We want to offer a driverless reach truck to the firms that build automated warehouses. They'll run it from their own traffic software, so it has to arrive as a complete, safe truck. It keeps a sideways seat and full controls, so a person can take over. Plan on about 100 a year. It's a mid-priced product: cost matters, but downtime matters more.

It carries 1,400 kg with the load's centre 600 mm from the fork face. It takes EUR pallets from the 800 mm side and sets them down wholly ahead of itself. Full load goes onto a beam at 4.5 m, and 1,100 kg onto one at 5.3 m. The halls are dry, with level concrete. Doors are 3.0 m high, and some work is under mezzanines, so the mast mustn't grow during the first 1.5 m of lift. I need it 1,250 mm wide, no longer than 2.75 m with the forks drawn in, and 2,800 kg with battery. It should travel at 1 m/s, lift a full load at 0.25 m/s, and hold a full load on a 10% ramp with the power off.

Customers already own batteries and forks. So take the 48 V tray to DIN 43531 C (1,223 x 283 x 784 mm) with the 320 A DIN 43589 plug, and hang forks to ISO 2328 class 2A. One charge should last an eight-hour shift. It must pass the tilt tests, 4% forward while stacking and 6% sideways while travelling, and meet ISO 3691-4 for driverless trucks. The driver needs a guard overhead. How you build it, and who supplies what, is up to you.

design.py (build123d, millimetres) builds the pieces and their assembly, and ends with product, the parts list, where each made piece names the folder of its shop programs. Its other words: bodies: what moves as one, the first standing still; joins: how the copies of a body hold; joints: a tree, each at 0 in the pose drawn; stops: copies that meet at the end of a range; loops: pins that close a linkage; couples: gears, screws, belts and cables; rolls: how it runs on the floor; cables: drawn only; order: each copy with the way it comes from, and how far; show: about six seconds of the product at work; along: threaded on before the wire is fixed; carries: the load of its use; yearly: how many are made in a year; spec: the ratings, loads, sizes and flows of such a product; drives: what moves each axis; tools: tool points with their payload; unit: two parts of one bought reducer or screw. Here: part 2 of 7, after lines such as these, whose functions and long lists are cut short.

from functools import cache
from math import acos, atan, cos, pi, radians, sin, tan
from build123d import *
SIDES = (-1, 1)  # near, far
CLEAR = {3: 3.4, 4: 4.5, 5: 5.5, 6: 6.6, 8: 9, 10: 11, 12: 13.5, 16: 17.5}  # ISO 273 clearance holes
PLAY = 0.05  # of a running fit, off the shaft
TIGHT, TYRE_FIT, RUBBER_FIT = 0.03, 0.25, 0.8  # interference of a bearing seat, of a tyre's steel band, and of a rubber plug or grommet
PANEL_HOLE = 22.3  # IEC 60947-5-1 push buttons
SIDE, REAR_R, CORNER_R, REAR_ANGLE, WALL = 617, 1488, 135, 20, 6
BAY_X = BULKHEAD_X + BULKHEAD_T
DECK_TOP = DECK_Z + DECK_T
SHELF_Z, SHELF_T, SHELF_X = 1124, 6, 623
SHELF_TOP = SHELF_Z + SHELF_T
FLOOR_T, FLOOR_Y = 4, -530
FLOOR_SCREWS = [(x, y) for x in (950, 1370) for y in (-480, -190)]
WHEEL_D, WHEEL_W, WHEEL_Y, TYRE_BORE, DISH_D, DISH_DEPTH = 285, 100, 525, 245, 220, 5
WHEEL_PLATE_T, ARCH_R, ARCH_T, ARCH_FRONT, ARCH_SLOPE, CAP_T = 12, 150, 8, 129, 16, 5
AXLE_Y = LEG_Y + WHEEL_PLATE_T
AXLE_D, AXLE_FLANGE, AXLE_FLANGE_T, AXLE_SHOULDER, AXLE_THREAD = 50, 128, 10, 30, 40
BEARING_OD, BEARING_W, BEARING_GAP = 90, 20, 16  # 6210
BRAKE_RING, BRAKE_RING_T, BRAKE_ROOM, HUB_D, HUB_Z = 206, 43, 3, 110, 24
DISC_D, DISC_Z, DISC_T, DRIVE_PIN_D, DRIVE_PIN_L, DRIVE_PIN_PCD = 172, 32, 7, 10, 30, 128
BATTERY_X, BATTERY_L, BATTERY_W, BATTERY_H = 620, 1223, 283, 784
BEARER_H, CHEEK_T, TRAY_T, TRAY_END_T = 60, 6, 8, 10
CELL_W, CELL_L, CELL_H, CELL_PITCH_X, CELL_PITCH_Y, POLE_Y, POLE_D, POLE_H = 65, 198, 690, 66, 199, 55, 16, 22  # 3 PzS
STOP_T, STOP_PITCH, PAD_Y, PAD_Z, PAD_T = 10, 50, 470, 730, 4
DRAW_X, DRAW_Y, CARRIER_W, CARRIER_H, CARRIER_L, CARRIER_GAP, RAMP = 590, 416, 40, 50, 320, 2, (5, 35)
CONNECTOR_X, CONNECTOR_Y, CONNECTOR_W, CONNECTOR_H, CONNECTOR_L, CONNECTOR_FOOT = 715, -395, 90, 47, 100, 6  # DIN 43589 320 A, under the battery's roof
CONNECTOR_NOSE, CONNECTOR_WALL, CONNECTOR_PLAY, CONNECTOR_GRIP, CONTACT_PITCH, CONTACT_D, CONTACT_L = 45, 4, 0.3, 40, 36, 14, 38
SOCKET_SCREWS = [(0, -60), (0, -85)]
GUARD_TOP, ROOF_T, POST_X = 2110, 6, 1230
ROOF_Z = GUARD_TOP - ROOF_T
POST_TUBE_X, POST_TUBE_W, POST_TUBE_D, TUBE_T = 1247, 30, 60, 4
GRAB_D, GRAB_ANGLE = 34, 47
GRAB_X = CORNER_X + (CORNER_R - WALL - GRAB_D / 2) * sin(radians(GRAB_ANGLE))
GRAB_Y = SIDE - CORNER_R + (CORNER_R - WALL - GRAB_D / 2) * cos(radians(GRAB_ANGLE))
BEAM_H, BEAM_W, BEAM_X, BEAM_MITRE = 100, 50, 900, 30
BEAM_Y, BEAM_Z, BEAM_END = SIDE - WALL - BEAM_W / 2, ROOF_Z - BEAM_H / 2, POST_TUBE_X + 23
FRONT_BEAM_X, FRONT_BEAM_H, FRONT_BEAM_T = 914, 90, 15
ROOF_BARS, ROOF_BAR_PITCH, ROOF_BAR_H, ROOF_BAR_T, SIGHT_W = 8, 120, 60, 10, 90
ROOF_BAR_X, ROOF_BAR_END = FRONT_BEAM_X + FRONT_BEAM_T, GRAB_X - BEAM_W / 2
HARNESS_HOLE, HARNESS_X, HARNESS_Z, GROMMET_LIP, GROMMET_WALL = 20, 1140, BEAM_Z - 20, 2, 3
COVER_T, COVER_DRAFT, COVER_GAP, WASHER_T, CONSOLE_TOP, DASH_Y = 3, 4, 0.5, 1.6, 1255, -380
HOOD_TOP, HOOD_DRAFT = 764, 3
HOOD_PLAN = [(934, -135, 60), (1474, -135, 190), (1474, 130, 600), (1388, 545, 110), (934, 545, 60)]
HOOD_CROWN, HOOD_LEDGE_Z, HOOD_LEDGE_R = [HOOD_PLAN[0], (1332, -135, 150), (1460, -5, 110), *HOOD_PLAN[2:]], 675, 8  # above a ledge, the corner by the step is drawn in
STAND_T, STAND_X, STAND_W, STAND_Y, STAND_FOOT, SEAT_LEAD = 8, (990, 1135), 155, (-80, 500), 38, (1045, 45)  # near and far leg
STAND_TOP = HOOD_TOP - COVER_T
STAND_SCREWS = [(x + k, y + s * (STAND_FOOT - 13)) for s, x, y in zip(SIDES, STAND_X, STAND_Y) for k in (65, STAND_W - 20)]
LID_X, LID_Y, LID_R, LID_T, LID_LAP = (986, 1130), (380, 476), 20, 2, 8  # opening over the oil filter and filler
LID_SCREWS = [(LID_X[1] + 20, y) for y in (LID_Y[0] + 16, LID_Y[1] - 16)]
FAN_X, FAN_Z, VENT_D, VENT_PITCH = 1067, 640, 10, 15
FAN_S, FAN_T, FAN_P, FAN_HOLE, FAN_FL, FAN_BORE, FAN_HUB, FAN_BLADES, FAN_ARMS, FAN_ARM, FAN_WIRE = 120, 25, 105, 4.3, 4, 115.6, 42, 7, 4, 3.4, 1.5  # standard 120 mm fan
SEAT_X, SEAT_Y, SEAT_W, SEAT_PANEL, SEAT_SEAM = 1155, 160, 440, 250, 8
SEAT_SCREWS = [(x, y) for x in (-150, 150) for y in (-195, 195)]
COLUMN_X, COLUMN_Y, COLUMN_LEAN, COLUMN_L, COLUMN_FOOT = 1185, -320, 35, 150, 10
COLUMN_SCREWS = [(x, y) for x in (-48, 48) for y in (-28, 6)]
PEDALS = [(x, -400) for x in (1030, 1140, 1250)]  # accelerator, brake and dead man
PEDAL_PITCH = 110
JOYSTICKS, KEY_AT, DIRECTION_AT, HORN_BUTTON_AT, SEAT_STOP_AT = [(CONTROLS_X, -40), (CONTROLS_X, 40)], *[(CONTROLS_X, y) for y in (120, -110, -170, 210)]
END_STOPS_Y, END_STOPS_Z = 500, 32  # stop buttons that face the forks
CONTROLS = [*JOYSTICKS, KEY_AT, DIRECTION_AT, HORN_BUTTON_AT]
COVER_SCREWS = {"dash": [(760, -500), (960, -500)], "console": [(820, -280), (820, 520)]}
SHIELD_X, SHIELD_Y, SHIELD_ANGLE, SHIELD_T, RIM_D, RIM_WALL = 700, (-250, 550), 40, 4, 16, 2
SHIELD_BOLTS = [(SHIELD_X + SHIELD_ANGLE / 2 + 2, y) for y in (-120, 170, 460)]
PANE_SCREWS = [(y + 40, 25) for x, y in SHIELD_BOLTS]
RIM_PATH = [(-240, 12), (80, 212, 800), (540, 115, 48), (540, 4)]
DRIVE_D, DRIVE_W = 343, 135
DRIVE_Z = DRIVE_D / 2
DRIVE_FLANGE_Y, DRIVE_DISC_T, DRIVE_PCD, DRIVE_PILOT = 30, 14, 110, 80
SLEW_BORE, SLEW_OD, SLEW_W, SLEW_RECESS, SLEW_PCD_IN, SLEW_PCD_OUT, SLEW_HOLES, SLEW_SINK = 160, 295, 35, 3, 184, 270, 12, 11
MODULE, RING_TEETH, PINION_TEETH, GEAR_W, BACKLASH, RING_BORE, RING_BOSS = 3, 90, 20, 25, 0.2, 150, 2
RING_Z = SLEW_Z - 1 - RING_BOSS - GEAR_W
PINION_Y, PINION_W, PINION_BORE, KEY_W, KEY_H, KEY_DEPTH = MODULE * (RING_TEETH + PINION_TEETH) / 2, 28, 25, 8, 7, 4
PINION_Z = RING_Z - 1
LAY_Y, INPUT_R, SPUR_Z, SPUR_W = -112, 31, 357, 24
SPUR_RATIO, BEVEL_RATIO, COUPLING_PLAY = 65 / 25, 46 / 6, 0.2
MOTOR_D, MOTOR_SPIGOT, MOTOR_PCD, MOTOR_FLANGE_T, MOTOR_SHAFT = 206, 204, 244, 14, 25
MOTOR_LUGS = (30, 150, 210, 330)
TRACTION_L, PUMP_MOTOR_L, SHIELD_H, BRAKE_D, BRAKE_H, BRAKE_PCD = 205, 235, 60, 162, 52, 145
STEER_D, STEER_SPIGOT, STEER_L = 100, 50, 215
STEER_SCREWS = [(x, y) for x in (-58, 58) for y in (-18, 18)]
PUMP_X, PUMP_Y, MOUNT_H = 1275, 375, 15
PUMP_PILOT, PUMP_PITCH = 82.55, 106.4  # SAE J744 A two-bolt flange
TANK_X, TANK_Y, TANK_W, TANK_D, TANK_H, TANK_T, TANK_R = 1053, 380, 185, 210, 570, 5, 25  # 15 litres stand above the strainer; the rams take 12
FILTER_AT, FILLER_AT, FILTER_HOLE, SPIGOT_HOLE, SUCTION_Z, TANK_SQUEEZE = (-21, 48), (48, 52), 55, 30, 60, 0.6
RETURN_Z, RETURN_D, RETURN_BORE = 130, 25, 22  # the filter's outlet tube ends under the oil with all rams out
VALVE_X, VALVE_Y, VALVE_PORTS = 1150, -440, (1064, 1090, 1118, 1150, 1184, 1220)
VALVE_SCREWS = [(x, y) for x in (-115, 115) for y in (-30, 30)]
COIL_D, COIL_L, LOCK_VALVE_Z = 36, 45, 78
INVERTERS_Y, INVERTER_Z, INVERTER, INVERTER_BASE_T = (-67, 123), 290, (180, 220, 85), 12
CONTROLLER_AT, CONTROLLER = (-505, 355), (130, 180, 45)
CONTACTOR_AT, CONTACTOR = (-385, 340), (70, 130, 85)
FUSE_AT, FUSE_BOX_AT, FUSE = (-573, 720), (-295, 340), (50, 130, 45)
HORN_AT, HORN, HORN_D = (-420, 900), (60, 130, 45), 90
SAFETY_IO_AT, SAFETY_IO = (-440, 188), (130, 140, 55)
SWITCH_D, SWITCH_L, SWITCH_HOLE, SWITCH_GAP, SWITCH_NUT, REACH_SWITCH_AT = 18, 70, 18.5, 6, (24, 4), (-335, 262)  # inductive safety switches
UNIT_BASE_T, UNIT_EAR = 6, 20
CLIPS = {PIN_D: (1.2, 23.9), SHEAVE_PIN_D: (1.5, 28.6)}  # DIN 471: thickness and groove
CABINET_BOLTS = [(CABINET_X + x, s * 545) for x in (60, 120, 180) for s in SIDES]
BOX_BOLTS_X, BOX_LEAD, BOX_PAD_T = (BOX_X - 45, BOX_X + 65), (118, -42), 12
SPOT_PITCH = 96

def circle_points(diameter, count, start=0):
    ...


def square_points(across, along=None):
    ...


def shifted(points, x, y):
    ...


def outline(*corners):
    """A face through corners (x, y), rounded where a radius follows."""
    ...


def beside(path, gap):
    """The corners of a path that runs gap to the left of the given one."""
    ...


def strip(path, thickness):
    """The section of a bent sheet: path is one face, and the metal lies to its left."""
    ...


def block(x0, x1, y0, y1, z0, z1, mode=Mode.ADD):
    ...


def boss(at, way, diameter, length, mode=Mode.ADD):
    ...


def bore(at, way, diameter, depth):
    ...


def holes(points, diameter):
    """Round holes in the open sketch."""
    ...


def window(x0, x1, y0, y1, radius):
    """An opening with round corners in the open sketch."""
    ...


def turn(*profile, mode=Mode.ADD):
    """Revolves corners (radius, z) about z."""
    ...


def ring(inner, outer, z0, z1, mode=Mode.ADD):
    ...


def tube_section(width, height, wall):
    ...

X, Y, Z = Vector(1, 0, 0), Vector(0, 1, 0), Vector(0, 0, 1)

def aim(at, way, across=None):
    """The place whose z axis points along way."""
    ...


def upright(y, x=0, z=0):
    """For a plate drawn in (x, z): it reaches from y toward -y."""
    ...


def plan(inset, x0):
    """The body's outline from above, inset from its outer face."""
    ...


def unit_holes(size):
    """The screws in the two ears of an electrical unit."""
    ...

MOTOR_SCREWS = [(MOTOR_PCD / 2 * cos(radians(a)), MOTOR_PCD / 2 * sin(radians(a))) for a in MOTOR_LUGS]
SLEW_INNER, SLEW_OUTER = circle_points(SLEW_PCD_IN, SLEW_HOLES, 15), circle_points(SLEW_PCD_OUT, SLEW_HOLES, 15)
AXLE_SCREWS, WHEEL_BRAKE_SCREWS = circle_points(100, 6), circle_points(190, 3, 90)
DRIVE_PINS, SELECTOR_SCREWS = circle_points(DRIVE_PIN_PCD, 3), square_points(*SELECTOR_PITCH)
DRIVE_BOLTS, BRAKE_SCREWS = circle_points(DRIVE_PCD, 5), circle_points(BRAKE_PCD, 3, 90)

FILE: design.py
def make_post_tube():
    with BuildPart() as tube:
        extrude(tube_section(POST_TUBE_W, POST_TUBE_D, TUBE_T), ROOF_Z - BEAM_H - DECK_TOP)
    return tube.part


def make_grab_tube():
    with BuildPart() as tube:
        ring(GRAB_D - 2 * TUBE_T, GRAB_D, 0, ROOF_Z - DECK_TOP)
    return tube.part


def make_side_beam():
    """Lies along x; its nose is mitred."""
    lean = BEAM_H * tan(radians(BEAM_MITRE))
    with BuildPart() as tube:
        extrude(Plane.YZ.offset(BEAM_X - lean) * tube_section(BEAM_W, BEAM_H, TUBE_T), BEAM_END - BEAM_X + lean)
        split(bisect_by=Plane((BEAM_X, 0, 0), z_dir=(cos(radians(BEAM_MITRE)), 0, sin(radians(BEAM_MITRE)))))
        bore((POST_TUBE_X, 0, -BEAM_H), Z, HARNESS_HOLE, BEAM_H)
        bore((HARNESS_X, 0, HARNESS_Z - BEAM_Z), Y, HARNESS_HOLE, BEAM_W)
    return tube.part


def make_far_side_beam():
    with BuildPart() as tube:
        add(make_side_beam().mirror(Plane.XZ))
    return tube.part


def make_beam_cap():
    with BuildPart() as plate:
        with BuildSketch():
            RectangleRounded(BEAM_W - 4, BEAM_H / cos(radians(BEAM_MITRE)) - 6, 6)
        extrude(amount=CAP_T)
    return plate.part


def make_beam_plug():
    """It comes off to let the harness be drawn round the corner; z = 0 lies on the beam's end."""
    with BuildPart() as plug:
        with BuildSketch():
            RectangleRounded(BEAM_W - TUBE_T, BEAM_H - TUBE_T, 6)
        extrude(amount=3)
        with BuildSketch():
            RectangleRounded(BEAM_W - 2 * TUBE_T + RUBBER_FIT, BEAM_H - 2 * TUBE_T + RUBBER_FIT, TUBE_T)
        extrude(amount=-10)
    return plug.part


def make_beam_pad():
    """The touch panel's hanger is bolted to it; drawn in (x, z) about the middle of the beam."""
    left, right = BOX_BOLTS_X
    with BuildPart() as plate:
        with BuildSketch():
            with Locations(((left + right) / 2, 0)):
                RectangleRounded(right - left + 40, 50, 6)
            holes([(x, 0) for x in BOX_BOLTS_X], 8)
        extrude(amount=BOX_PAD_T)
    return plate.part


def make_rear_beam():
    """Lies along y."""
    with BuildPart() as tube:
        extrude(Plane.XZ * tube_section(BEAM_W, BEAM_H, TUBE_T), GRAB_Y - GRAB_D / 2, both=True)
        for s in SIDES:
            bore((0, s * SPOT_PITCH / 2, 0), X, 4, BEAM_W)
        bore((-BEAM_W, 0, 0), X, HARNESS_HOLE, 2 * BEAM_W)  # spotlight lead
    return tube.part


def make_front_beam():
    return flat_bar(2 * BEAM_Y - BEAM_W, FRONT_BEAM_H, FRONT_BEAM_T)


def make_roof_bar():
    return flat_bar(ROOF_BAR_END - ROOF_BAR_X, ROOF_BAR_H, ROOF_BAR_T)


def make_roof_plate():
    front = BEAM_X - BEAM_H / 2 * tan(radians(BEAM_MITRE))
    with BuildPart() as plate:
        with BuildSketch():
            add(outline(*plan(WALL, front)))
            add(outline((GRAB_X + BEAM_W / 2 + 4, -SIDE), (REAR_R, -SIDE), (REAR_R, SIDE), (GRAB_X + BEAM_W / 2 + 4, SIDE)), mode=Mode.SUBTRACT)
            with Locations(((ROOF_BAR_X + ROOF_BAR_END) / 2, 0)):  # sight slots between the bars
                with GridLocations(0, ROOF_BAR_PITCH, 1, ROOF_BARS + 1):
                    RectangleRounded(ROOF_BAR_END - ROOF_BAR_X - 30, SIGHT_W, 20, mode=Mode.SUBTRACT)
            holes(CABINET_BOLTS, CLEAR[8])
        extrude(amount=ROOF_T)
    return plate.part


# ---------------------------------------------------------------- load wheels

SEAT_END = AXLE_SHOULDER + 2 * BEARING_W + BEARING_GAP


def make_stub_axle():
    """z = 0 lies on the wheel plate."""
    r, flange, thread = AXLE_D / 2, AXLE_FLANGE / 2, AXLE_THREAD / 2
    with BuildPart() as axle:
        turn((0, -10), (r - 1.1, -10), (r - 0.1, -9), (r - 0.1, 0), (flange - 1, 0), (flange, 1), (flange, AXLE_FLANGE_T - 1), (flange - 1, AXLE_FLANGE_T), (r + 5, AXLE_FLANGE_T),
             (r + 5, AXLE_SHOULDER), (r, AXLE_SHOULDER), (r, SEAT_END - 2), (r - 1, SEAT_END - 1), (thread - 1.2, SEAT_END - 1), (thread - 1.2, SEAT_END + 2), (thread, SEAT_END + 2),
             (thread, SEAT_END + 11), (thread - 1, SEAT_END + 12), (0, SEAT_END + 12))
        with Locations(*AXLE_SCREWS):
            Hole(CLEAR[10] / 2)
    return axle.part


POCKET_D, POCKET_Z = BRAKE_RING + 2 * BRAKE_ROOM, AXLE_Y + BRAKE_RING_T + BRAKE_ROOM - WHEEL_Y


def wheel_blank():
    """z = 0 is the inner face; the outer one is dished."""
    r, seat, hub, first = (TYRE_BORE + TYRE_FIT) / 2, (BEARING_OD - TIGHT) / 2, AXLE_Y + HUB_Z - WHEEL_Y, AXLE_Y + AXLE_SHOULDER + BEARING_W - WHEEL_Y
    dish = WHEEL_W - DISH_DEPTH
    with BuildPart() as blank:
        turn((r - 1, 0), (r, 1), (r, WHEEL_W - 3), (r - 1, WHEEL_W), (DISH_D / 2, WHEEL_W), (DISH_D / 2 - 2 * DISH_DEPTH, dish), (seat + 1, dish), (seat, dish - 1), (seat, first + BEARING_GAP),
             (seat - 5, first + BEARING_GAP), (seat - 5, first), (seat, first), (seat, hub + 1), (seat + 1, hub), (POCKET_D / 2, hub), (POCKET_D / 2, 1), (POCKET_D / 2 + 1, 0))
    return blank.part


def make_wheel_centre():
    with BuildPart() as wheel:
        add(wheel_blank())
        ring(HUB_D, POCKET_D, 1, POCKET_Z, Mode.SUBTRACT)  # room for the brake
        for x, y in DRIVE_PINS:  # these turn the brake's disc
            bore((x, y, POCKET_Z), Z, DRIVE_PIN_D, DRIVE_PIN_L / 2)
    return wheel.part


def make_load_tyre():
    r = WHEEL_D / 2
    with BuildPart() as tyre:
        turn((TYRE_BORE / 2, 0), (r, 0, 6), (r, WHEEL_W, 6), (TYRE_BORE / 2, WHEEL_W))
    return tyre.part


def make_wheel_bearing_inner():
    with BuildPart() as race:
        turn((25, 0), (31, 0), (31, 4), (38, 6), (38, BEARING_W - 6), (31, BEARING_W - 4), (31, BEARING_W), (25, BEARING_W))  # with its balls
    return race.part


def make_wheel_bearing_outer():
    with BuildPart() as race:
        turn((31.1, 0), (45, 0), (45, BEARING_W), (31.1, BEARING_W), (31.1, BEARING_W - 3.9), (38.05, BEARING_W - 5.9), (38.05, 5.9), (31.1, 3.9))  # with its seals
    return race.part


def make_bearing_spacer():
    with BuildPart() as sleeve:
        ring(AXLE_D + 0.5, AXLE_D + 10, 0, BEARING_GAP)
    return sleeve.part


def make_axle_nut():
    with BuildPart() as nut:
        ring(AXLE_THREAD, 58, 0, 9)
        with PolarLocations(29, 4):
            Box(5, 6, 20, mode=Mode.SUBTRACT)
    return nut.part


def make_hub_cap():
    r = BEARING_OD / 2 + 0.5  # its rim is squeezed a quarter
    with BuildPart() as cap:
        turn((r - 2, -12), (r, -12), (r, 0), (0, 0), (0, -2), (r - 2, -2))
        ring(24, 30, -1, 0, Mode.SUBTRACT)
        turn((0, 0), (10, 0), (10, 5, 4), (0, 5))  # centre boss
    return cap.part


def make_wheel_brake():
    """Magnet, springs and armature lie under the disc, and the counter plate over it."""
    bore_r, r, disc = AXLE_FLANGE / 2 + 2, BRAKE_RING / 2, DISC_D / 2 + 2
    with BuildPart() as magnet:
        turn((bore_r, 0), (r, 0), (r, BRAKE_RING_T), (bore_r + 6, BRAKE_RING_T), (bore_r + 6, DISC_Z + DISC_T + 0.2), (disc, DISC_Z + DISC_T + 0.2), (disc, DISC_Z - 0.2), (bore_r + 6, DISC_Z - 0.2),
             (bore_r + 6, DISC_Z - 4), (bore_r, DISC_Z - 4))
        with Locations(*[(x, y, BRAKE_RING_T) for x, y in WHEEL_BRAKE_SCREWS]):
            CounterBoreHole(CLEAR[6] / 2, 5.5, 8)
    return magnet.part


def make_wheel_brake_disc():
    """Lined on both faces; it floats on three pins of the wheel."""
    with BuildPart() as disc:
        ring(HUB_D + 0.5, DISC_D, DISC_Z, DISC_Z + DISC_T)
        with Locations(*DRIVE_PINS):
            Hole(DRIVE_PIN_D / 2 + 0.1)
    return disc.part


# ---------------------------------------------------------------- battery

def make_tray_end():
    with BuildPart() as plate:
        with BuildSketch():
            add(outline((-BATTERY_W / 2, 0, 6), (BATTERY_W / 2, 0, 6), (BATTERY_W / 2, BATTERY_H, 20), (-BATTERY_W / 2, BATTERY_H, 20)))
            holes([(s * 85, BATTERY_H - 30) for s in SIDES], 25)  # lifting holes
        extrude(amount=TRAY_END_T)
    return plate.part


def make_tray_wall():
    with BuildPart() as plate:
        with BuildSketch():
            Rectangle(BATTERY_L - 2 * TRAY_END_T, CELL_H + 20, align=(Align.CENTER, Align.MIN))
        extrude(amount=TRAY_T)
        run, angle = RAMP  # it climbs onto the bearers
        extrude(Plane.YZ * outline((0, TRAY_T - run), (run * tan(radians(angle)), TRAY_T), (0, TRAY_T)), BATTERY_L, both=True, mode=Mode.SUBTRACT)
    return plate.part


def make_tray_floor():
    with BuildPart() as plate:
        with BuildSketch():
            Rectangle(BATTERY_W - 2 * TRAY_T, BATTERY_L - 2 * TRAY_END_T)
        extrude(amount=TRAY_T)
    return plate.part


def make_cell():
    with BuildPart() as cell:
        block(-CELL_W / 2, CELL_W / 2, -CELL_L / 2, CELL_L / 2, 0, CELL_H)
        for s in SIDES:
            boss((0, s * POLE_Y, CELL_H), Z, POLE_D, POLE_H)
        boss((0, 0, CELL_H), Z, 32, 16)  # filling plug
    return cell.part


def cell_link(pitch):
    with BuildPart() as link:
        with BuildSketch():
            SlotCenterToCenter(pitch, 30)
            holes([(s * pitch / 2, 0) for s in SIDES], POLE_D)
        extrude(amount=POLE_H - 6)
    return link.part


def make_cell_link():
    return cell_link(CELL_PITCH_Y - 2 * POLE_Y)


def make_row_link():
    return cell_link(CELL_PITCH_X)


def make_battery_pad():
    with BuildPart() as plate:
        with BuildSketch():
            RectangleRounded(40, 500, 10)
        extrude(amount=PAD_T)
    return plate.part


def make_draw_lug():
    """To change the battery, a stop bolt goes through this into the carrier, and the reach cylinder draws the tray out."""
    with BuildPart() as plate:
        with BuildSketch():
            add(outline((-20, -17, 10), (BATTERY_X - DRAW_X, -17), (BATTERY_X - DRAW_X, 17), (-20, 17, 10)))
            holes([(0, 0)], CLEAR[10])
        extrude(amount=TRAY_T)
    return plate.part


def make_battery_carrier():
    """z = 0 is its top, just under the tray; the origin is the hole for the stop bolt."""
    with BuildPart() as bar:
        block(-30, CARRIER_L - 30, -CARRIER_W / 2, CARRIER_W / 2, -CARRIER_H, 0)
        bore((0, 0, 0), -Z, 10, 24)
    return bar.part


def make_battery_stop():
    with BuildPart() as plate:
        with BuildSketch():
            add(outline((-45, -22), (45, -22), (45, 60, 10), (-45, 60, 10)))
            holes([(s * STOP_PITCH / 2, 0) for s in SIDES], CLEAR[10])
        extrude(amount=STOP_T)
    return plate.part


CONTACTS = [(s * CONTACT_PITCH / 2, -CONNECTOR_FOOT - CONNECTOR_H / 2) for s in SIDES]


def connector_section(wall=0):
    """On the face where plug and socket meet; z = 0 is the underside of the battery's roof."""
    with BuildSketch(Plane.XZ) as section:
        with Locations((0, -CONNECTOR_FOOT - CONNECTOR_H / 2)):
            RectangleRounded(CONNECTOR_W - 2 * wall, CONNECTOR_H - 2 * wall, 10 - wall)
    return section.sketch


def make_battery_socket():  # the truck's half
    with BuildPart() as socket:
        extrude(connector_section(), CONNECTOR_L)
        block(-CONNECTOR_W / 3, CONNECTOR_W / 3, -CONNECTOR_L, 0, -CONNECTOR_FOOT, 0)
        extrude(connector_section(CONNECTOR_WALL), CONNECTOR_NOSE + 2, mode=Mode.SUBTRACT)
        for x, z in CONTACTS:  # the pins spread the plug's sprung sleeves
            boss((x, -CONNECTOR_NOSE - 2, z), Y, CONTACT_D + TIGHT, CONTACT_L)
        with Locations(*SOCKET_SCREWS):
            Hole(CLEAR[6] / 2)
    return socket.part


def make_battery_plug():
    """It stays on the battery's leads. A hand reaches its grip past the mast, and draws it toward +y."""
    side = -CONNECTOR_W / 2
    with BuildPart() as plug:
        extrude(connector_section(), -CONNECTOR_L)
        extrude(connector_section(CONNECTOR_WALL + CONNECTOR_PLAY), CONNECTOR_NOSE)
        for x, z in CONTACTS:
            bore((x, -CONNECTOR_NOSE, z), Y, CONTACT_D, CONTACT_L)
        with BuildSketch(Plane.XY.offset(-CONNECTOR_FOOT - CONNECTOR_H / 2)):
            add(outline((side, 2), (side, CONNECTOR_L - 2), (side - CONNECTOR_GRIP, CONNECTOR_L - 2, 16), (side - CONNECTOR_GRIP, 2, 16)))
            window(side - CONNECTOR_GRIP + 10, side - 2, 12, CONNECTOR_L - 12, 8)
        extrude(amount=8, both=True)
    return plug.part


# ---------------------------------------------------------------- cab

def cover_body(profile, y0, y1, edge, inset, floor):
    """A moulding on z = 0: its side view, drafted flanks at y0 and y1, and round shoulders; inset gives the room inside."""
    lean = tan(radians(COVER_DRAFT))
    with BuildPart() as body:
        path = beside(profile, -inset)
        extrude(Plane.XZ.offset(-y1) * outline(*path), y1 - y0)
        for y, s in ((y0, 1), (y1, -1)):
            split(bisect_by=Plane((0, y + s * inset, 0), z_dir=(0, s, -lean)))
        split(bisect_by=Plane.XY.offset(floor))
        flanks = [f for f in body.faces() if abs(f.normal_at().Y) > 0.9]
        fillet([e for f in flanks for e in f.edges() if e.center().Z > floor + 1], edge - inset)
    return body.part


def dash_profile(end):
    top, lean = CONSOLE_TOP - SHELF_TOP, tan(radians(COVER_DRAFT))
    return [(SHELF_X - 20 * lean, -20), (SHELF_X + top * lean, top, 70), *end]


def dash_body(inset, floor=COVER_GAP):
    profile = dash_profile([(1070, CONSOLE_TOP - SHELF_TOP, 450), (POST_X - 6, 58, 42), (POST_X, -20)])
    return cover_body(profile, -SIDE, DASH_Y - 1, 38, inset, floor)


def console_body(inset, floor=COVER_GAP):
    profile = dash_profile([(BAY_X - 6, CONSOLE_TOP - SHELF_TOP, 45), (BAY_X + 5, -20)])
    return cover_body(profile, DASH_Y + 1, SIDE, 38, inset, floor)


def end_stop_place(side):
    """On the face that a cover turns to the forks; z = 0 is the shelf."""
    lean = radians(COVER_DRAFT)
    return aim((SHELF_X + END_STOPS_Z * tan(lean), side * END_STOPS_Y, END_STOPS_Z), (-cos(lean), 0, sin(lean)))


def make_dash_cover():
    with BuildPart() as cover:
        add(dash_body(0))
        add(dash_body(COVER_T), mode=Mode.SUBTRACT)
        with Locations(*COVER_SCREWS["dash"]):
            Hole(CLEAR[6] / 2)
        with Locations(end_stop_place(-1)):
            Hole(PANEL_HOLE / 2, 2 * COVER_T)
    return cover.part


def make_console_cover():
    with BuildPart() as cover:
        add(console_body(0))
        add(console_body(COVER_T), mode=Mode.SUBTRACT)
        with Locations(*COVER_SCREWS["console"], *SHIELD_BOLTS):
            Hole(CLEAR[6] / 2)
        with Locations(*CONTROLS, SEAT_STOP_AT):
            Hole(PANEL_HOLE / 2)
        with Locations(end_stop_place(1)):
            Hole(PANEL_HOLE / 2, 2 * COVER_T)
    return cover.part


def make_cover_pillar():
    with BuildPart() as pillar:
        with BuildSketch():
            RegularPolygon(6.5, 6, major_radius=False)
        extrude(amount=CONSOLE_TOP - SHELF_TOP - COVER_T)
        boss((0, 0, 0), -Z, 6, SHELF_T)
        bore((0, 0, CONSOLE_TOP - SHELF_TOP - COVER_T), -Z, 6, 16)
    return pillar.part


def hood_body(inset):
    with BuildPart() as body:
        rim = offset(outline(*HOOD_CROWN), -inset, mode=Mode.PRIVATE) if inset else outline(*HOOD_CROWN)
        extrude(Pos(0, 0, COVER_GAP) * rim, HOOD_TOP - DECK_TOP - COVER_GAP - inset, taper=HOOD_DRAFT)
        fillet(body.edges().group_by(Axis.Z)[-1], 35 - inset)
        (x, y, r), high = HOOD_PLAN[1], HOOD_LEDGE_Z - DECK_TOP - inset
        foot = r - 2 - inset
        ledge = outline((0, COVER_GAP), (foot, COVER_GAP), (foot - (high - COVER_GAP) * tan(radians(HOOD_DRAFT)), high, HOOD_LEDGE_R - inset), (0, high))
        revolve(Plane((x - r, y + r, 0), -X, Y) * ledge, Axis((x - r, y + r, 0), Z))
    return body.part


def make_motor_hood():
    with BuildPart() as hood:
        add(hood_body(0))
        add(hood_body(COVER_T), mode=Mode.SUBTRACT)
        with Locations(*shifted(SEAT_SCREWS, SEAT_X, SEAT_Y), SEAT_LEAD):
            Hole(CLEAR[8] / 2)
        with Locations(upright(HOOD_PLAN[0][1], FAN_X, FAN_Z - DECK_TOP)):  # the fan blows out here
            with GridLocations(VENT_PITCH, VENT_PITCH, 8, 7):
                Hole(VENT_D / 2, 20)
        with Locations(*LID_SCREWS):
            Hole(CLEAR[6] / 2)
        with BuildSketch(Plane.XY.offset(HOOD_TOP - DECK_TOP)):
            with Locations((sum(LID_X) / 2, sum(LID_Y) / 2)):
                RectangleRounded(LID_X[1] - LID_X[0], LID_Y[1] - LID_Y[0], LID_R)
        extrude(amount=-2 * COVER_T, mode=Mode.SUBTRACT)
    return hood.part


def make_oil_lid():
    with BuildPart() as plate:
        with BuildSketch():
            add(outline(*[(x, y, 12) for x, y in ((LID_X[0] - LID_LAP, LID_Y[0] - LID_LAP + 1), (LID_SCREWS[0][0] + 14, LID_Y[0] - LID_LAP + 1),
                                                  (LID_SCREWS[0][0] + 14, LID_Y[1] + LID_LAP), (LID_X[0] - LID_LAP, LID_Y[1] + LID_LAP))]))
            holes(LID_SCREWS, CLEAR[6])
        extrude(amount=LID_T)
    return plate.part


def make_thumb_screw():  # DIN 464 M6 x 12
    with BuildPart() as screw:
        shank(6, 12)
        turn((0, 0), (6, 0), (6, 10), (12, 10), (12, 15, 1), (0, 15))
    return screw.part


def make_seat_stand():
    (y0, y1), high, t = STAND_Y, STAND_TOP - DECK_TOP, STAND_T
    with BuildPart() as stand:
        near = strip([(y0 - STAND_FOOT, 0), (y0 + t, 0, 2.5 * t), (y0 + t, high - t, 1.5 * t), (y0 + 30, high - t)], t)
        far = strip([(y1 - 30, high - t), (y1 - t, high - t, 1.5 * t), (y1 - t, 0, 2.5 * t), (y1 + STAND_FOOT, 0)], t)
        for x, leg in zip(STAND_X, (near, far)):
            extrude(Plane.YZ.offset(x) * leg, STAND_W)
        (x0, x1), back = STAND_X, SEAT_X + 175  # its top leaves the oil tank's ports free
        top = outline((x0, y0 + 30), (back, y0 + 30, 20), (back, y1 - 110, 20), (x1 + STAND_W, y1 - 50), (x1 + STAND_W, y1 - 30), (x1, y1 - 30), (x1, LID_Y[0] - 5, 15), (x0, LID_Y[0] - 5, 10))
        extrude(Pos(0, 0, high - t) * top, t)
        for x, y in LID_SCREWS:
            bore((x, y, high), -Z, 6, t)
        for x, y in STAND_SCREWS:
            bore((x, y, 0), Z, CLEAR[8], STAND_T)
        for x, y in shifted(SEAT_SCREWS, SEAT_X, SEAT_Y):
            bore((x, y, high), -Z, 8, STAND_T)
        bore((*SEAT_LEAD, high), -Z, HARNESS_HOLE, STAND_T)
        for (x, z), diameter in [((0, 0), FAN_BORE)] + [(p, 4) for p in square_points(FAN_P)]:
            bore((FAN_X + x, y0, FAN_Z - DECK_TOP + z), Y, diameter, STAND_T)
    return stand.part

def make_fan_frame():
    with BuildPart() as frame:
        with BuildSketch(Plane.XY, Plane.XY.offset(FAN_T - FAN_FL)):
            RectangleRounded(FAN_S, FAN_S, (FAN_S - FAN_P) * 0.42)
        extrude(amount=FAN_FL)
        with Locations((0, 0, FAN_T / 2)):
            Cylinder(FAN_S / 2 - 0.2, FAN_T)
            Cylinder(FAN_BORE / 2, FAN_T, mode=Mode.SUBTRACT)
        with Locations((0, 0, FAN_ARM / 2)):
            Cylinder(FAN_HUB / 2, FAN_ARM)  # motor's base, with the circuit board inside
        reach = (FAN_BORE + 1 - FAN_HUB) / 2 + 1
        for k in range(FAN_ARMS):
            with Locations(Location((0, 0, 0), (0, 0, 360 / FAN_ARMS * k - 90)) * Location((FAN_HUB / 2 - 1 + reach / 2, 0, FAN_ARM / 2))):
                Box(reach, 2 * FAN_WIRE + 1.4, FAN_ARM)
        with Locations(*[(x, y, FAN_T / 2) for x in (-FAN_P / 2, FAN_P / 2) for y in (-FAN_P / 2, FAN_P / 2)]):
            Cylinder(FAN_HOLE / 2, FAN_T, mode=Mode.SUBTRACT)
        with Locations((0, -FAN_HUB / 2 + 1 - FAN_S / 2, FAN_WIRE / 2)):
            Box(2 * FAN_WIRE + 0.1, FAN_S, FAN_WIRE + 0.1, mode=Mode.SUBTRACT)  # the leads' channel, out through the flange
    return frame.part


def make_fan_rotor():
    low, high = FAN_ARM + 0.4, FAN_T - 0.5
    tall, tip = high - low - 0.8, FAN_BORE / 2 - 0.012 * FAN_S - 0.1
    with BuildPart() as blade:
        for r, lean in ((FAN_HUB / 2 - 0.6, 48), (tip + 2, 28)):
            c, s = cos(radians(lean)), sin(radians(lean))
            half = tall / s / 2 * 0.94
            with BuildSketch(Plane((r, 0, (low + high) / 2), (0, c, s), (1, 0, 0))):
                with BuildLine():
                    ThreePointArc((-half, 0), (0, half * 0.14 + 0.5 + FAN_S / 150), (half, 0))
                    ThreePointArc((half, 0), (0, half * 0.14), (-half, 0))
                make_face()
        loft()
        with Locations((0, 0, (low + high) / 2)):
            Cylinder(tip, high - low, mode=Mode.INTERSECT)
    with BuildPart() as rotor:
        with Locations((0, 0, (low + high) / 2)):
            Cylinder(FAN_HUB / 2, high - low)
        fillet(rotor.edges().group_by(Axis.Z)[-1], FAN_HUB * 0.04)
        for k in range(FAN_BLADES):
            add(blade.part.rotate(Axis.Z, 360 / FAN_BLADES * k))
    return rotor.part


def make_fan_leads():
    start, end = -FAN_HUB / 2 + 0.9, -FAN_S / 2 - 12  # the first 12 mm of about 300
    with BuildPart() as leads:
        with Locations(*[Location((x, (start + end) / 2, FAN_WIRE / 2), (90, 0, 0)) for x in (-FAN_WIRE / 2, FAN_WIRE / 2)]):
            Cylinder(FAN_WIRE / 2 - 0.02, start - end)
    return leads.part


def make_floor_plate():
    with BuildPart() as plate:
        with BuildSketch():
            add(outline(*plan(WALL + 3, BAY_X + 4)))
            add(outline((BAY_X, FLOOR_Y), (REAR_R, FLOOR_Y), (REAR_R, -30), (1200, -30), (1200, -138), (BAY_X, -138)), mode=Mode.INTERSECT)
            add(offset(outline(*HOOD_PLAN), 3, mode=Mode.PRIVATE), mode=Mode.SUBTRACT)
            holes(FLOOR_SCREWS, CLEAR[6])
            holes([(x, y + s * PEDAL_PITCH / 2) for x, y in PEDALS for s in SIDES], CLEAR[6])
            holes(PEDALS, HARNESS_HOLE)
        extrude(amount=FLOOR_T)
    return plate.part


def make_pedal():
    with BuildPart() as pedal:
        extrude(Plane.YZ * outline((-75, 0), (75, 0), (75, 22, 5), (-75, 75, 8)), 40, both=True)
        for s in SIDES:
            bore((0, s * PEDAL_PITCH / 2, 0), Z, 6, 15)
    return pedal.part


def make_seat_base():
    with BuildPart() as base:
        with BuildSketch():
            RectangleRounded(340, 420, 20)
            holes(SEAT_SCREWS, CLEAR[8])
        extrude(amount=6)
        for k in range(5):  # bellows over the suspension
            with BuildSketch(Plane.XY.offset(6 + 20 * k)):
                RectangleRounded(330 - 14 * (k % 2), 356 - 14 * (k % 2), 55)
            extrude(amount=20)
    return base.part


def make_seat_cushion():
    with BuildPart() as cushion:
        with BuildSketch(Plane.XY.offset(106)):
            RectangleRounded(SEAT_W, 460, 80)
        extrude(amount=110)
        fillet(cushion.edges().group_by(Axis.Z)[-1], 40)
        fillet(cushion.edges().group_by(Axis.Z)[0], 20)
        bore((0, -300, 195 + 700), Y, 1400, 600)  # dished between the bolsters
        for s in SIDES:  # seams of the middle panel
            bore((s * SEAT_PANEL / 2, -300, 195 + 700 - (700 ** 2 - SEAT_PANEL ** 2 / 4) ** 0.5), Y, SEAT_SEAM, 600)
    return cushion.part


def make_seat_back():
    with BuildPart() as back:
        with BuildSketch(Plane((0, 231, 150), X, (0, -cos(radians(7)), sin(radians(7))))) as face:
            add(outline((-SEAT_W / 2, 0, 40), (SEAT_W / 2, 0, 40), (SEAT_W / 2, 260, 300), (SEAT_W / 2 - 25, 440, 60), (25 - SEAT_W / 2, 440, 60), (-SEAT_W / 2, 260, 300)))
        extrude(amount=-95)
        fillet([e for f in back.faces().sort_by(SortBy.AREA)[-2:] for e in f.edges()], 30)
        hollow, up = Vector(0, 231 + 28 - 500 - 18, 0), Vector(0, sin(radians(7)), cos(radians(7)))
        bore(hollow, up, 1000, 800)  # for the driver's back
        for s in SIDES:  # seams of the middle panel
            bore(hollow + X * (s * SEAT_PANEL / 2) + up.cross(X) * (500 ** 2 - SEAT_PANEL ** 2 / 4) ** 0.5, up, SEAT_SEAM, 800)
        block(-120, 120, 230, 270, 125, 180)  # hinge
    return back.part


COLUMN_WAY = Vector(0, sin(radians(COLUMN_LEAN)), cos(radians(COLUMN_LEAN)))


def make_steering_column():
    with BuildPart() as column:
        with Locations(aim((0, 0, 0), COLUMN_WAY)):
            Cone(30, 48, COLUMN_L + 30, align=(Align.CENTER, Align.CENTER, Align.MIN))
        split(bisect_by=Plane(COLUMN_WAY * COLUMN_L, z_dir=-COLUMN_WAY))
        split(bisect_by=Plane.XY)
        with BuildSketch():
            RectangleRounded(120, 80, 10)
            holes(COLUMN_SCREWS, CLEAR[6])
        extrude(amount=COLUMN_FOOT)
        bore(COLUMN_WAY * COLUMN_L, -COLUMN_WAY, 20, 50)
    return column.part


def make_handwheel():
    with BuildPart() as wheel:
        with Locations((0, 0, 25)):
            Torus(88, 12)
        turn((0, -49), (10 - PLAY / 2, -49), (10 - PLAY / 2, 1), (35, 1), (35, 30, 8), (0, 30))
        with PolarLocations(58, 3, 90):
            with Locations((0, 0, 23)):
                Box(56, 24, 10)
        boss((0, 62, 25), Z, 14, 15)
        with Locations((0, 62, 52)):
            Sphere(19)  # spinner knob
    return wheel.part


def make_joystick():
    with BuildPart() as stick:
        turn((0, -30), (11, -30), (11, 0), (24, 0), (22, 10), (8, 28), (6, 45), (13, 52), (13, 80, 8), (0, 80))
    return stick.part


def make_key_switch():
    with BuildPart() as switch:
        turn((0, -30), (11, -30), (11, 0), (14.5, 0), (14.5, 9, 1.5), (10, 9), (10, 22, 1), (0, 22))
        extrude(Plane.XZ * outline((-4, 22), (4, 22), (11, 30, 5), (11, 46, 8), (-11, 46, 8), (-11, 30, 5)), 1, both=True)
    return switch.part


def make_direction_switch():
    with BuildPart() as switch:
        turn((0, -30), (11, -30), (11, 0), (14.5, 0), (14.5, 9, 1.5), (11.5, 9), (11.5, 14), (0, 14))
        extrude(Plane.YZ * outline((-4, 14), (4, 14), (3, 28, 2), (-3, 28, 2)), 11, both=True)
    return switch.part


def make_shield_foot():
    """Lies along y."""
    with BuildPart() as angle:
        section = outline((0, 0), (SHIELD_ANGLE, 0), (SHIELD_ANGLE, SHIELD_T), (SHIELD_T, SHIELD_T), (SHIELD_T, SHIELD_ANGLE), (0, SHIELD_ANGLE))
        extrude(Plane.XZ.offset(-SHIELD_Y[1]) * section, SHIELD_Y[1] - SHIELD_Y[0])
        for x, y in SHIELD_BOLTS:
            bore((x - SHIELD_X, y, 0), Z, CLEAR[6], SHIELD_T)
        for y, z in PANE_SCREWS:
            bore((0, y, z), X, 4, SHIELD_T)
    return angle.part


def bent_tube(path, diameter, wall):
    with BuildPart() as tube:
        line = outline(*path).edges().filter_by(lambda e: (e.center() - (Vector(*path[0]) + Vector(*path[-1])) / 2).length > 1e-3)
        with BuildSketch(Plane(Vector(*path[0]), z_dir=Vector(*path[1][:2]) - Vector(*path[0]))):
            Circle(diameter / 2)
            Circle(diameter / 2 - wall, mode=Mode.SUBTRACT)
        sweep(path=Wire(line))
    return tube.part


def make_shield_rim():
    return bent_tube(RIM_PATH, RIM_D, RIM_WALL)


def make_shield_pane():
    with BuildPart() as pane:
        with BuildSketch():
            add(outline(*RIM_PATH[:-1], (RIM_PATH[-1][0], RIM_PATH[0][1])))
            holes(PANE_SCREWS, CLEAR[5])  # room for the acrylic to grow
        extrude(amount=SHIELD_T)
    return pane.part


# ---------------------------------------------------------------- drive and steering

RING_TOP = RING_Z + GEAR_W + RING_BOSS
SEAL_Y, OUTPUT_BEARINGS_Y, TAPER_W = 16, (-12, -172), 22


def make_slewing_outer_ring():
    pitch, half, middle = (SLEW_BORE + SLEW_OD) / 4 + 0.25, 9.9, SLEW_W / 2
    with BuildPart() as race:
        turn((pitch, 0), (SLEW_OD / 2 - 1, 0), (SLEW_OD / 2, 1), (SLEW_OD / 2, SLEW_W - 1), (SLEW_OD / 2 - 1, SLEW_W), (pitch, SLEW_W), (pitch, middle + half), (pitch + half, middle), (pitch, middle - half))
        with Locations(*[aim((x, y, 0), -Z) for x, y in SLEW_OUTER]):
            CounterBoreHole(CLEAR[10] / 2, 8.75, SLEW_SINK)
    return race.part


def make_slewing_inner_ring():
    pitch, half, middle = (SLEW_BORE + SLEW_OD) / 4, 9.9, SLEW_W / 2
    with BuildPart() as race:  # the row of crossed rollers is drawn as one ridge
        turn((SLEW_BORE / 2, -1), (pitch - 0.25, -1), (pitch - 0.25, middle - half), (pitch, middle - half), (pitch + half, middle), (pitch, middle + half), (pitch - 0.25, middle + half),
             (pitch - 0.25, SLEW_W - 1), (SLEW_BORE / 2, SLEW_W - 1))
        with Locations(*[(x, y, SLEW_W - 1) for x, y in SLEW_INNER]):
            CounterBoreHole(CLEAR[10] / 2, 8.75, SLEW_SINK)
    return race.part


def gear_outline(teeth):
    """Involute teeth of 20 degrees, the first on +x."""
    pitch, pressure = MODULE * teeth / 2, radians(20)
    base, tip, root = pitch * cos(pressure), pitch + MODULE, pitch - 1.25 * MODULE

    def flank(radius):
        roll = max((radius / base) ** 2 - 1, 0) ** 0.5
        return (pi * MODULE / 2 - BACKLASH) / (2 * pitch) + tan(pressure) - pressure - roll + atan(roll)

    def at(radius, angle):
        return (radius * cos(angle), radius * sin(angle))

    start, step = max(base, root), 2 * pi / teeth
    radii = (start, (2 * start + tip) / 3 + MODULE / 6, tip)
    with BuildSketch() as gear:
        with BuildLine():
            for a in (k * step for k in range(teeth)):
                for s in SIDES:
                    ThreePointArc(*[at(r, a + s * flank(r)) for r in radii])
                    if base > root:
                        Line(at(root, a + s * flank(base)), at(base, a + s * flank(base)))
                ThreePointArc(at(tip, a - flank(tip)), at(tip, a), at(tip, a + flank(tip)))
                ThreePointArc(at(root, a + flank(start)), at(root, a + step / 2), at(root, a + step - flank(start)))
        make_face()
    return gear.sketch


def ring_blank():
    r, tip, top, pilot = RING_BORE / 2, MODULE * (RING_TEETH + 2) / 2, GEAR_W + RING_BOSS, SLEW_BORE / 2 - PLAY / 2
    with BuildPart() as blank:  # its boss bears on the inner ring and centres in it
        turn((r + 1, 0), (tip, 0), (tip, GEAR_W), (106, GEAR_W), (106, top), (pilot, top), (pilot, top + 4), (pilot - 1, top + 5), (r, top + 5), (r, 1))
    return blank.part


def cut_teeth(teeth, width):
    with BuildSketch() as gaps:
        Circle(MODULE * (teeth + 4) / 2)
        add(gear_outline(teeth), mode=Mode.SUBTRACT)
    extrude(gaps.sketch, width, mode=Mode.SUBTRACT)


def make_ring_gear():
    with BuildPart() as gear:
        add(ring_blank())
        cut_teeth(RING_TEETH, GEAR_W)
        with Locations(*SLEW_INNER):
            Hole(CLEAR[10] / 2)
    return gear.part


def pinion_blank():
    r, tip = PINION_BORE / 2, MODULE * (PINION_TEETH + 2) / 2
    with BuildPart() as blank:
        turn((r + 0.5, 0), (tip, 0), (tip, PINION_W), (r + 0.5, PINION_W), (r, PINION_W - 0.5), (r, 0.5))
    return blank.part


def make_steering_pinion():
    with BuildPart() as gear:
        add(pinion_blank())
        cut_teeth(PINION_TEETH, PINION_W)
        block(-PINION_BORE / 2 - 3.3, PINION_BORE / 2 + 3.3, -KEY_W / 2, KEY_W / 2, 0, PINION_W, Mode.SUBTRACT)  # two DIN 6885 keyways
    return gear.part


def key_outline():
    with BuildSketch(Plane.YZ.offset(PINION_BORE / 2 - KEY_DEPTH)) as key:
        with Locations((0, PINION_W / 2)):
            Rectangle(KEY_W, PINION_W)
    return key.sketch


def make_pinion_key():
    with BuildPart() as key:
        extrude(key_outline(), KEY_H)
    return key.part


def make_steering_motor():
    """z = 0 lies on the deck: planetary head, then the motor with its vented end shields."""
    r = STEER_D / 2
    with BuildPart() as motor:
        with BuildSketch():
            RectangleRounded(140, 60, 12)
            holes(STEER_SCREWS, CLEAR[8])
        extrude(amount=10)
        turn((0, -12), (STEER_SPIGOT / 2 - 0.05, -12), (STEER_SPIGOT / 2 - 0.05, 0), (r - 4, 0), (r - 4, 70), (r, 70), (r, STEER_L, 5), (0, STEER_L))
        for z in (80, 94, STEER_L - 36, STEER_L - 22):
            ring(STEER_D - 8, STEER_D + 2, z, z + 6, Mode.SUBTRACT)
        bore((0, 0, -12), Z, 28.1, 30)
        bore((0, 0, 18), Z, 60, 150)
        for x, y in square_points(50)[::3]:
            bore((x, y, STEER_L), -Z, 4, 12)
    return motor.part


def make_steering_shaft():
    """z = 0 is the underside of the pinion."""
    r, deck, groove = PINION_BORE / 2 - 0.01, DECK_TOP - PINION_Z, CLIPS[PINION_BORE][1] / 2
    with BuildPart() as shaft:
        turn((0, -4), (r, -4), (r, -1.3), (groove, -1.3), (groove, 0), (r, 0), (r, PINION_W), (14, PINION_W), (14, deck + 18.1), (29.5, deck + 18.1), (29.5, deck + 167.9), (0, deck + 167.9))
        for angle in (0, 180):
            extrude(Rot(0, 0, angle) * key_outline(), KEY_H, mode=Mode.SUBTRACT)
    return shaft.part


def make_steering_encoder():
    with BuildPart() as encoder:
        with BuildSketch():
            Circle(44)
            holes(square_points(50)[::3], CLEAR[4])
        extrude(amount=4)
        boss((0, 0, 4), Z, 56, 26)
    return encoder.part


def make_gearbox():
    """The case of the spur and bevel wheel drive; z = 0 is the floor, and the steering axis is z."""
    with BuildPart() as case:
        with BuildSketch(Plane.XY.offset(SPUR_Z - 10)):
            Circle(106)
            with Locations((0, LAY_Y)):
                Circle(89)
        extrude(amount=RING_Z - SPUR_Z - 2)
        boss((0, 0, RING_Z - 12), Z, 208, 12)
        boss((0, 0, RING_Z), Z, RING_BORE - PLAY, 8)
        extrude(Plane.XZ.offset(74) * outline((-68, SPUR_Z - 5), (-98, DRIVE_Z), (98, DRIVE_Z), (68, SPUR_Z - 5)), 80)
        with Locations(aim((0, 0, DRIVE_Z), Y)):
            add(gearbox_barrel())
        with BuildSketch(Plane.XY.offset(SPUR_Z - 2)):  # oil room of the spur stage
            Circle(INPUT_R + 6)
            with Locations((0, LAY_Y)):
                Circle(83)
        extrude(amount=SPUR_W + 4, mode=Mode.SUBTRACT)
        bore((0, 0, SPUR_Z), Z, 44.2, 100)
        bore((0, 0, RING_Z - 10.1), Z, 66, 16.2)  # seat of the input bearing
        bore((0, LAY_Y, DRIVE_Z + 60), Z, 60.1, SPUR_Z - DRIVE_Z - 60)
        bore((0, -146, DRIVE_Z), Y, 192, 64)  # oil room of the bevel stage
        bore((0, -174, DRIVE_Z), Y, 80, 190)
        for y in OUTPUT_BEARINGS_Y:
            bore((0, y, DRIVE_Z), Y, 90, TAPER_W)
        for x, y in SLEW_INNER:
            bore((x, y, RING_Z), -Z, 10, 22)
    return case.part


def gearbox_barrel():
    with BuildPart() as barrel:
        turn((0, -182), (54, -182), (58, -162), (104, -156), (104, -72), (66, -66), (56, SEAL_Y + 8), (40, SEAL_Y + 8), (40, SEAL_Y), (0, SEAL_Y))
    return barrel.part


def make_gearbox_input():
    with BuildPart() as pinion:  # teeth are not drawn
        turn((0, SPUR_Z), (INPUT_R, SPUR_Z), (INPUT_R, SPUR_Z + SPUR_W), (22, SPUR_Z + SPUR_W), (22, RING_Z - 10), (32.95, RING_Z - 10), (32.95, RING_Z + 6), (22, RING_Z + 6), (22, RING_TOP), (0, RING_TOP))
        add(coupling_body(), mode=Mode.SUBTRACT)
    return pinion.part


def coupling_body(play=0):
    with BuildPart() as body:
        boss((0, 0, RING_TOP), -Z, 36 - 2 * play, 45)
        with PolarLocations(18 - play, 6, 30):  # dogs
            with Locations((0, 0, RING_TOP - 45 / 2)):
                Box(4, 6 - 2 * play, 45)
    return body.part


def make_input_coupling():
    """A greased steel sleeve; the play of its dogs takes up the offset between the motor's shaft and the gearbox."""
    with BuildPart() as sleeve:
        add(coupling_body(COUPLING_PLAY))
        bore((0, 0, RING_TOP), -Z, MOTOR_SHAFT, 45)
        block(0, MOTOR_SHAFT / 2 + 3.3, -KEY_W / 2, KEY_W / 2, RING_TOP - 45, RING_TOP, Mode.SUBTRACT)
    return sleeve.part


def make_gearbox_layshaft():
    wheel = -LAY_Y - INPUT_R - 0.5
    with BuildPart() as shaft:  # spur wheel, bearing pair and bevel pinion
        turn((0, DRIVE_Z + 62), (8, DRIVE_Z + 62), (12, DRIVE_Z + 93), (18, DRIVE_Z + 93), (18, DRIVE_Z + 100), (30, DRIVE_Z + 100), (30, DRIVE_Z + 120), (18, DRIVE_Z + 120), (18, SPUR_Z - 28),
             (30, SPUR_Z - 28), (30, SPUR_Z - 8), (18, SPUR_Z - 8), (18, SPUR_Z), (wheel, SPUR_Z), (wheel, SPUR_Z + SPUR_W), (0, SPUR_Z + SPUR_W))
    return shaft.part


def make_gearbox_output():
    """Wheel shaft with the crown wheel and the cones of its taper roller bearings; z is the axle."""
    near, far = OUTPUT_BEARINGS_Y
    with BuildPart() as shaft:
        turn((0, far), (34, far), (39, far + TAPER_W), (25, far + TAPER_W), (25, LAY_Y + 14), (45, LAY_Y + 14), (62, LAY_Y + 8.5), (92, LAY_Y + 12.5), (92, -85), (25, -85), (25, near), (39, near),
             (34, near + TAPER_W), (30, near + TAPER_W), (30, DRIVE_FLANGE_Y - 4), (70, DRIVE_FLANGE_Y - 4), (70, DRIVE_FLANGE_Y + 14), (DRIVE_PILOT / 2 - 0.03, DRIVE_FLANGE_Y + 14),
             (DRIVE_PILOT / 2 - 0.03, DRIVE_FLANGE_Y + 24), (0, DRIVE_FLANGE_Y + 24))
        for x, y in DRIVE_BOLTS:
            bore((x, y, DRIVE_FLANGE_Y - 4), Z, 12, 18)
    return shaft.part


def make_taper_cup():
    with BuildPart() as cup:
        turn((34.05, 0), (45, 0), (45, TAPER_W), (39.05, TAPER_W))
    return cup.part


def make_gearbox_seal():
    with BuildPart() as seal:
        turn((28.8, 0), (40, 0), (40, 8), (37, 8), (37, 3), (28.8, 3))  # its lip is drawn free
    return seal.part


def make_drive_rim():
    """z is the axle, and z = 0 the middle of the tread."""
    disc, r, w = DRIVE_FLANGE_Y + 14, DRIVE_D / 2 - 30, DRIVE_W / 2
    with BuildPart() as rim:
        turn((r - 9, -w), (r, -w), (r, w), (r - 9, w), (r - 12, disc + DRIVE_DISC_T), (DRIVE_PILOT / 2, disc + DRIVE_DISC_T), (DRIVE_PILOT / 2, disc), (r - 12, disc))
        with Locations(*DRIVE_BOLTS):
            Hole(CLEAR[12] / 2)
    return rim.part


def make_drive_tyre():
    r, w = DRIVE_D / 2, DRIVE_W / 2
    with BuildPart() as tyre:
        turn((r - 30, -w), (r, -w, 10), (r, w, 10), (r - 30, w))
    return tyre.part


def motor_body(length):
    """Flange, housing and stator of an upright motor; z = 0 is the flange's face."""
    with BuildPart() as body:
        with BuildSketch():
            Circle(MOTOR_D / 2 + 4)
            for a in MOTOR_LUGS[:2]:
                SlotCenterToCenter(MOTOR_PCD, 26, rotation=a)
            holes(MOTOR_SCREWS, CLEAR[10])
        extrude(amount=MOTOR_FLANGE_T)
        boss((0, 0, 0), Z, MOTOR_D, length - SHIELD_H)
        for x, y in circle_points(MOTOR_D + 6, 4, 15):  # tie rods
            boss((x, y, 0), Z, 8, length - SHIELD_H)
    return body.part


def make_traction_motor():
    with BuildPart() as motor:
        add(motor_body(TRACTION_L))
        boss((0, 0, 0), -Z, MOTOR_SPIGOT - PLAY, 6)
        bore((0, 0, -6), Z, 35.1, 30)
        bore((0, 0, 24), Z, 111, TRACTION_L)
    return motor.part


def motor_shield():
    """The slotted top end shield with its terminal block."""
    r = MOTOR_D / 2
    with BuildPart() as shield:
        turn((r - 9, 0), (r + 7, 0), (r + 7, 10), (r + 1, 10), (r - 2, SHIELD_H, 6), (0, SHIELD_H), (0, SHIELD_H - 16), (r - 9, SHIELD_H - 16))
        with PolarLocations(r, 20):
            with Locations((0, 0, 30)):
                Box(30, 14, 26, mode=Mode.SUBTRACT)
        block(-r - 22, -r + 12, -45, 45, 0, 44)
    return shield.part


def make_traction_shield():
    with BuildPart() as shield:
        add(motor_shield())
        bore((0, 0, 0), Z, MOTOR_SHAFT + 0.1, SHIELD_H)
        for x, y in BRAKE_SCREWS:
            bore((x, y, SHIELD_H), -Z, 6, 14)
    return shield.part


def make_traction_rotor():
    r, top, foot = MOTOR_SHAFT / 2, TRACTION_L - 16.1, RING_TOP - 44 - DECK_TOP
    with BuildPart() as rotor:
        turn((0, foot), (r - 0.01, foot), (r - 0.01, -30), (17.5, -30), (17.5, 24.1), (55, 24.1), (55, top - 25), (17.5, top - 25), (17.5, top), (r, top), (r, TRACTION_L + 28), (0, TRACTION_L + 28))
        for z, length in ((foot + 3, 36), (TRACTION_L + 2, 22)):  # keys
            block(0, r + 3, -KEY_W / 2, KEY_W / 2, z, z + length)
    return rotor.part


def make_brake():
    with BuildPart() as brake:
        turn((66, 0), (BRAKE_D / 2, 0), (BRAKE_D / 2, BRAKE_H, 3), (23, BRAKE_H), (23, 10.4), (66, 10.4))
        with Locations(*[(x, y, BRAKE_H) for x, y in BRAKE_SCREWS]):
            CounterBoreHole(CLEAR[6] / 2, 5.5, 8)
    return brake.part


def make_brake_disc():
    with BuildPart() as disc:
        turn((MOTOR_SHAFT / 2, 0.2), (64, 0.2), (64, 10.2), (21, 10.2), (21, 25), (MOTOR_SHAFT / 2, 25))
        block(0, MOTOR_SHAFT / 2 + 3.3, -KEY_W / 2, KEY_W / 2, 0, 25, Mode.SUBTRACT)
    return disc.part


# ---------------------------------------------------------------- hydraulic supply and power electrics

PUMP_SCREWS = [(s * PUMP_PITCH / 2, 0) for s in SIDES]


def make_pump_motor():
    with BuildPart() as motor:
        add(motor_body(PUMP_MOTOR_L))
        bore((0, 0, 0), Z, PUMP_PILOT, 8)
        for x, y in PUMP_SCREWS:
            bore((x, y, 0), Z, 10, 20)
    return motor.part


def make_pump_shield():
    return motor_shield()


def make_rubber_mount():
    with BuildPart() as mount:
        ring(CLEAR[10], 32, 0, MOUNT_H)
    return mount.part


def make_gear_pump():
    """z = 0 lies on the motor's flange."""
    with BuildPart() as pump:
        with BuildSketch():
            SlotOverall(130, 30)
            Circle(48)
            holes(PUMP_SCREWS, CLEAR[10])
        extrude(amount=-12)
        boss((0, 0, 0), Z, PUMP_PILOT - PLAY, 6)
        with BuildSketch(Plane.XY.offset(-12)):
            RectangleRounded(66, 100, 16)
        extrude(amount=-125)
        boss((0, 0, -100), X, 42, 45)  # pressure flange
        boss((0, 0, -137), -Z, 42, 12)  # suction flange
    return pump.part


def tank_body(inset):
    with BuildPart() as body:
        block(inset - TANK_W / 2, TANK_W / 2 - inset, inset - TANK_D / 2, TANK_D / 2 - inset, inset, TANK_H - inset)
        fillet(body.edges(), TANK_R - inset)
    return body.part


def make_oil_tank():
    with BuildPart() as tank:
        add(tank_body(0))
        add(tank_body(TANK_T), mode=Mode.SUBTRACT)
        bore((*FILTER_AT, TANK_H), -Z, FILTER_HOLE, 2 * TANK_T)
        bore((*FILLER_AT, TANK_H), -Z, SPIGOT_HOLE, 2 * TANK_T)
        bore((TANK_W / 2, PUMP_Y - TANK_Y, SUCTION_Z), -X, FILTER_HOLE, 2 * TANK_T)
    return tank.part


def tank_grommet(hole):
    """z = 0 lies on the tank. It is drawn free: a fitting's stem squeezes its wall by a fifth."""
    r, inside = hole / 2, hole / 2 - GROMMET_WALL
    with BuildPart() as seal:
        turn((inside, -TANK_T - 3), (r - 0.5, -TANK_T - 3), (r + 0.8, -TANK_T - 0.3), (r, -TANK_T - 0.3), (r, 0), (r + 4, 0), (r + 4, GROMMET_LIP), (inside, GROMMET_LIP))
    return seal.part


def make_filter_grommet():
    return tank_grommet(FILTER_HOLE)


def make_spigot_grommet():
    return tank_grommet(SPIGOT_HOLE)


def barbed_stem(hole):
    """The corners of a stem, from its tip to z = 0 on the grommet's lip; the barb locks behind the grommet."""
    r, under = hole / 2 - GROMMET_WALL + TANK_SQUEEZE, -GROMMET_LIP - TANK_T - 3
    return [(r - 1, under - 4), (r + 0.5, under), (r, under), (r, 0)]


def make_return_filter():
    stem, tip = barbed_stem(FILTER_HOLE), RETURN_Z - TANK_H - GROMMET_LIP
    with BuildPart() as head:
        turn((0, -80), (stem[0][0], -80), *stem, (38, 0), (38, 34), (28, 42, 10), (0, 42))
        ring(RETURN_BORE, RETURN_D, tip, -80)
        boss((0, 0, 18), -Y, 28, 44)
    return head.part


def make_filler_cap():
    stem = barbed_stem(SPIGOT_HOLE)
    with BuildPart() as cap:
        turn((0, -70), (2.5, -70), (2.5, stem[0][1]), *stem, (18, 0), (18, 20), (24, 20), (24, 48, 5), (0, 48))
    return cap.part


def make_suction_spigot():
    stem = barbed_stem(FILTER_HOLE)
    with BuildPart() as spigot:  # the strainer is the thin-walled end in the tank
        turn((0, -90), (stem[0][0], -90), *stem, (29, 0), (29, 5), (12, 5), (12, 20), (9.5, 20), (9.5, 0), (stem[0][0] - 2, -14), (stem[0][0] - 2, -88), (0, -88))
    return spigot.part


def make_valve_block():
    with BuildPart() as valves:
        with BuildSketch():
            RectangleRounded(255, 90, 8)
            holes(VALVE_SCREWS, CLEAR[8])
        extrude(amount=10)
        block(-100, 100, -45, 45, 10, 110)
        with Locations((0, 0, 110)):
            with GridLocations(48, 44, 4, 2):  # solenoids
                Cylinder(COIL_D / 2, 60, align=(Align.CENTER, Align.CENTER, Align.MIN))
        boss((VALVE_PORTS[3] - VALVE_X, 45, LOCK_VALVE_Z), Y, COIL_D, COIL_L)  # safety lock valve, in the lift port
    return valves.part


def electrical_unit(size, fins=0, screws=None, base=UNIT_BASE_T):
    """A case on a base plate with ears; z = 0 is its mounting face."""
    w, h, d = size
    with BuildPart() as unit:
        with BuildSketch():
            RectangleRounded(w, h, 5)
            holes(screws or unit_holes(size), CLEAR[6])
        extrude(amount=base)
        with BuildSketch(Plane.XY.offset(base)):
            RectangleRounded(w - 4, h - 2 * UNIT_EAR, 6)
        extrude(amount=d - base)
        for k in range(fins):
            x = (k - (fins - 1) / 2) * 14
            block(x - 4, x + 4, -h, h, d - 8, d, Mode.SUBTRACT)
    return unit.part


def make_inverter():
    return electrical_unit(INVERTER, 9, base=INVERTER_BASE_T)


def make_truck_controller():
    return electrical_unit(CONTROLLER)


def make_contactor():
    return electrical_unit(CONTACTOR)


def make_main_fuse():
    return electrical_unit(FUSE)


def make_fuse_box():
    return electrical_unit(FUSE)


def make_horn():
    with BuildPart() as horn:
        with BuildSketch():
            RectangleRounded(*HORN[:2], 5)
            holes(unit_holes(HORN), CLEAR[6])
        extrude(amount=UNIT_BASE_T)
        turn((0, UNIT_BASE_T), (HORN_D / 2, UNIT_BASE_T), (HORN_D / 2, HORN[2] - 10, 4), (HORN_D / 4, HORN[2]), (0, HORN[2] - 6))
    return horn.part


def make_safety_module():
    return electrical_unit(SAFETY_IO)


def make_safety_switch():
    """z = 0 is its sensing face."""
    with BuildPart() as switch:
        shank(SWITCH_D, SWITCH_L)
    return switch.part
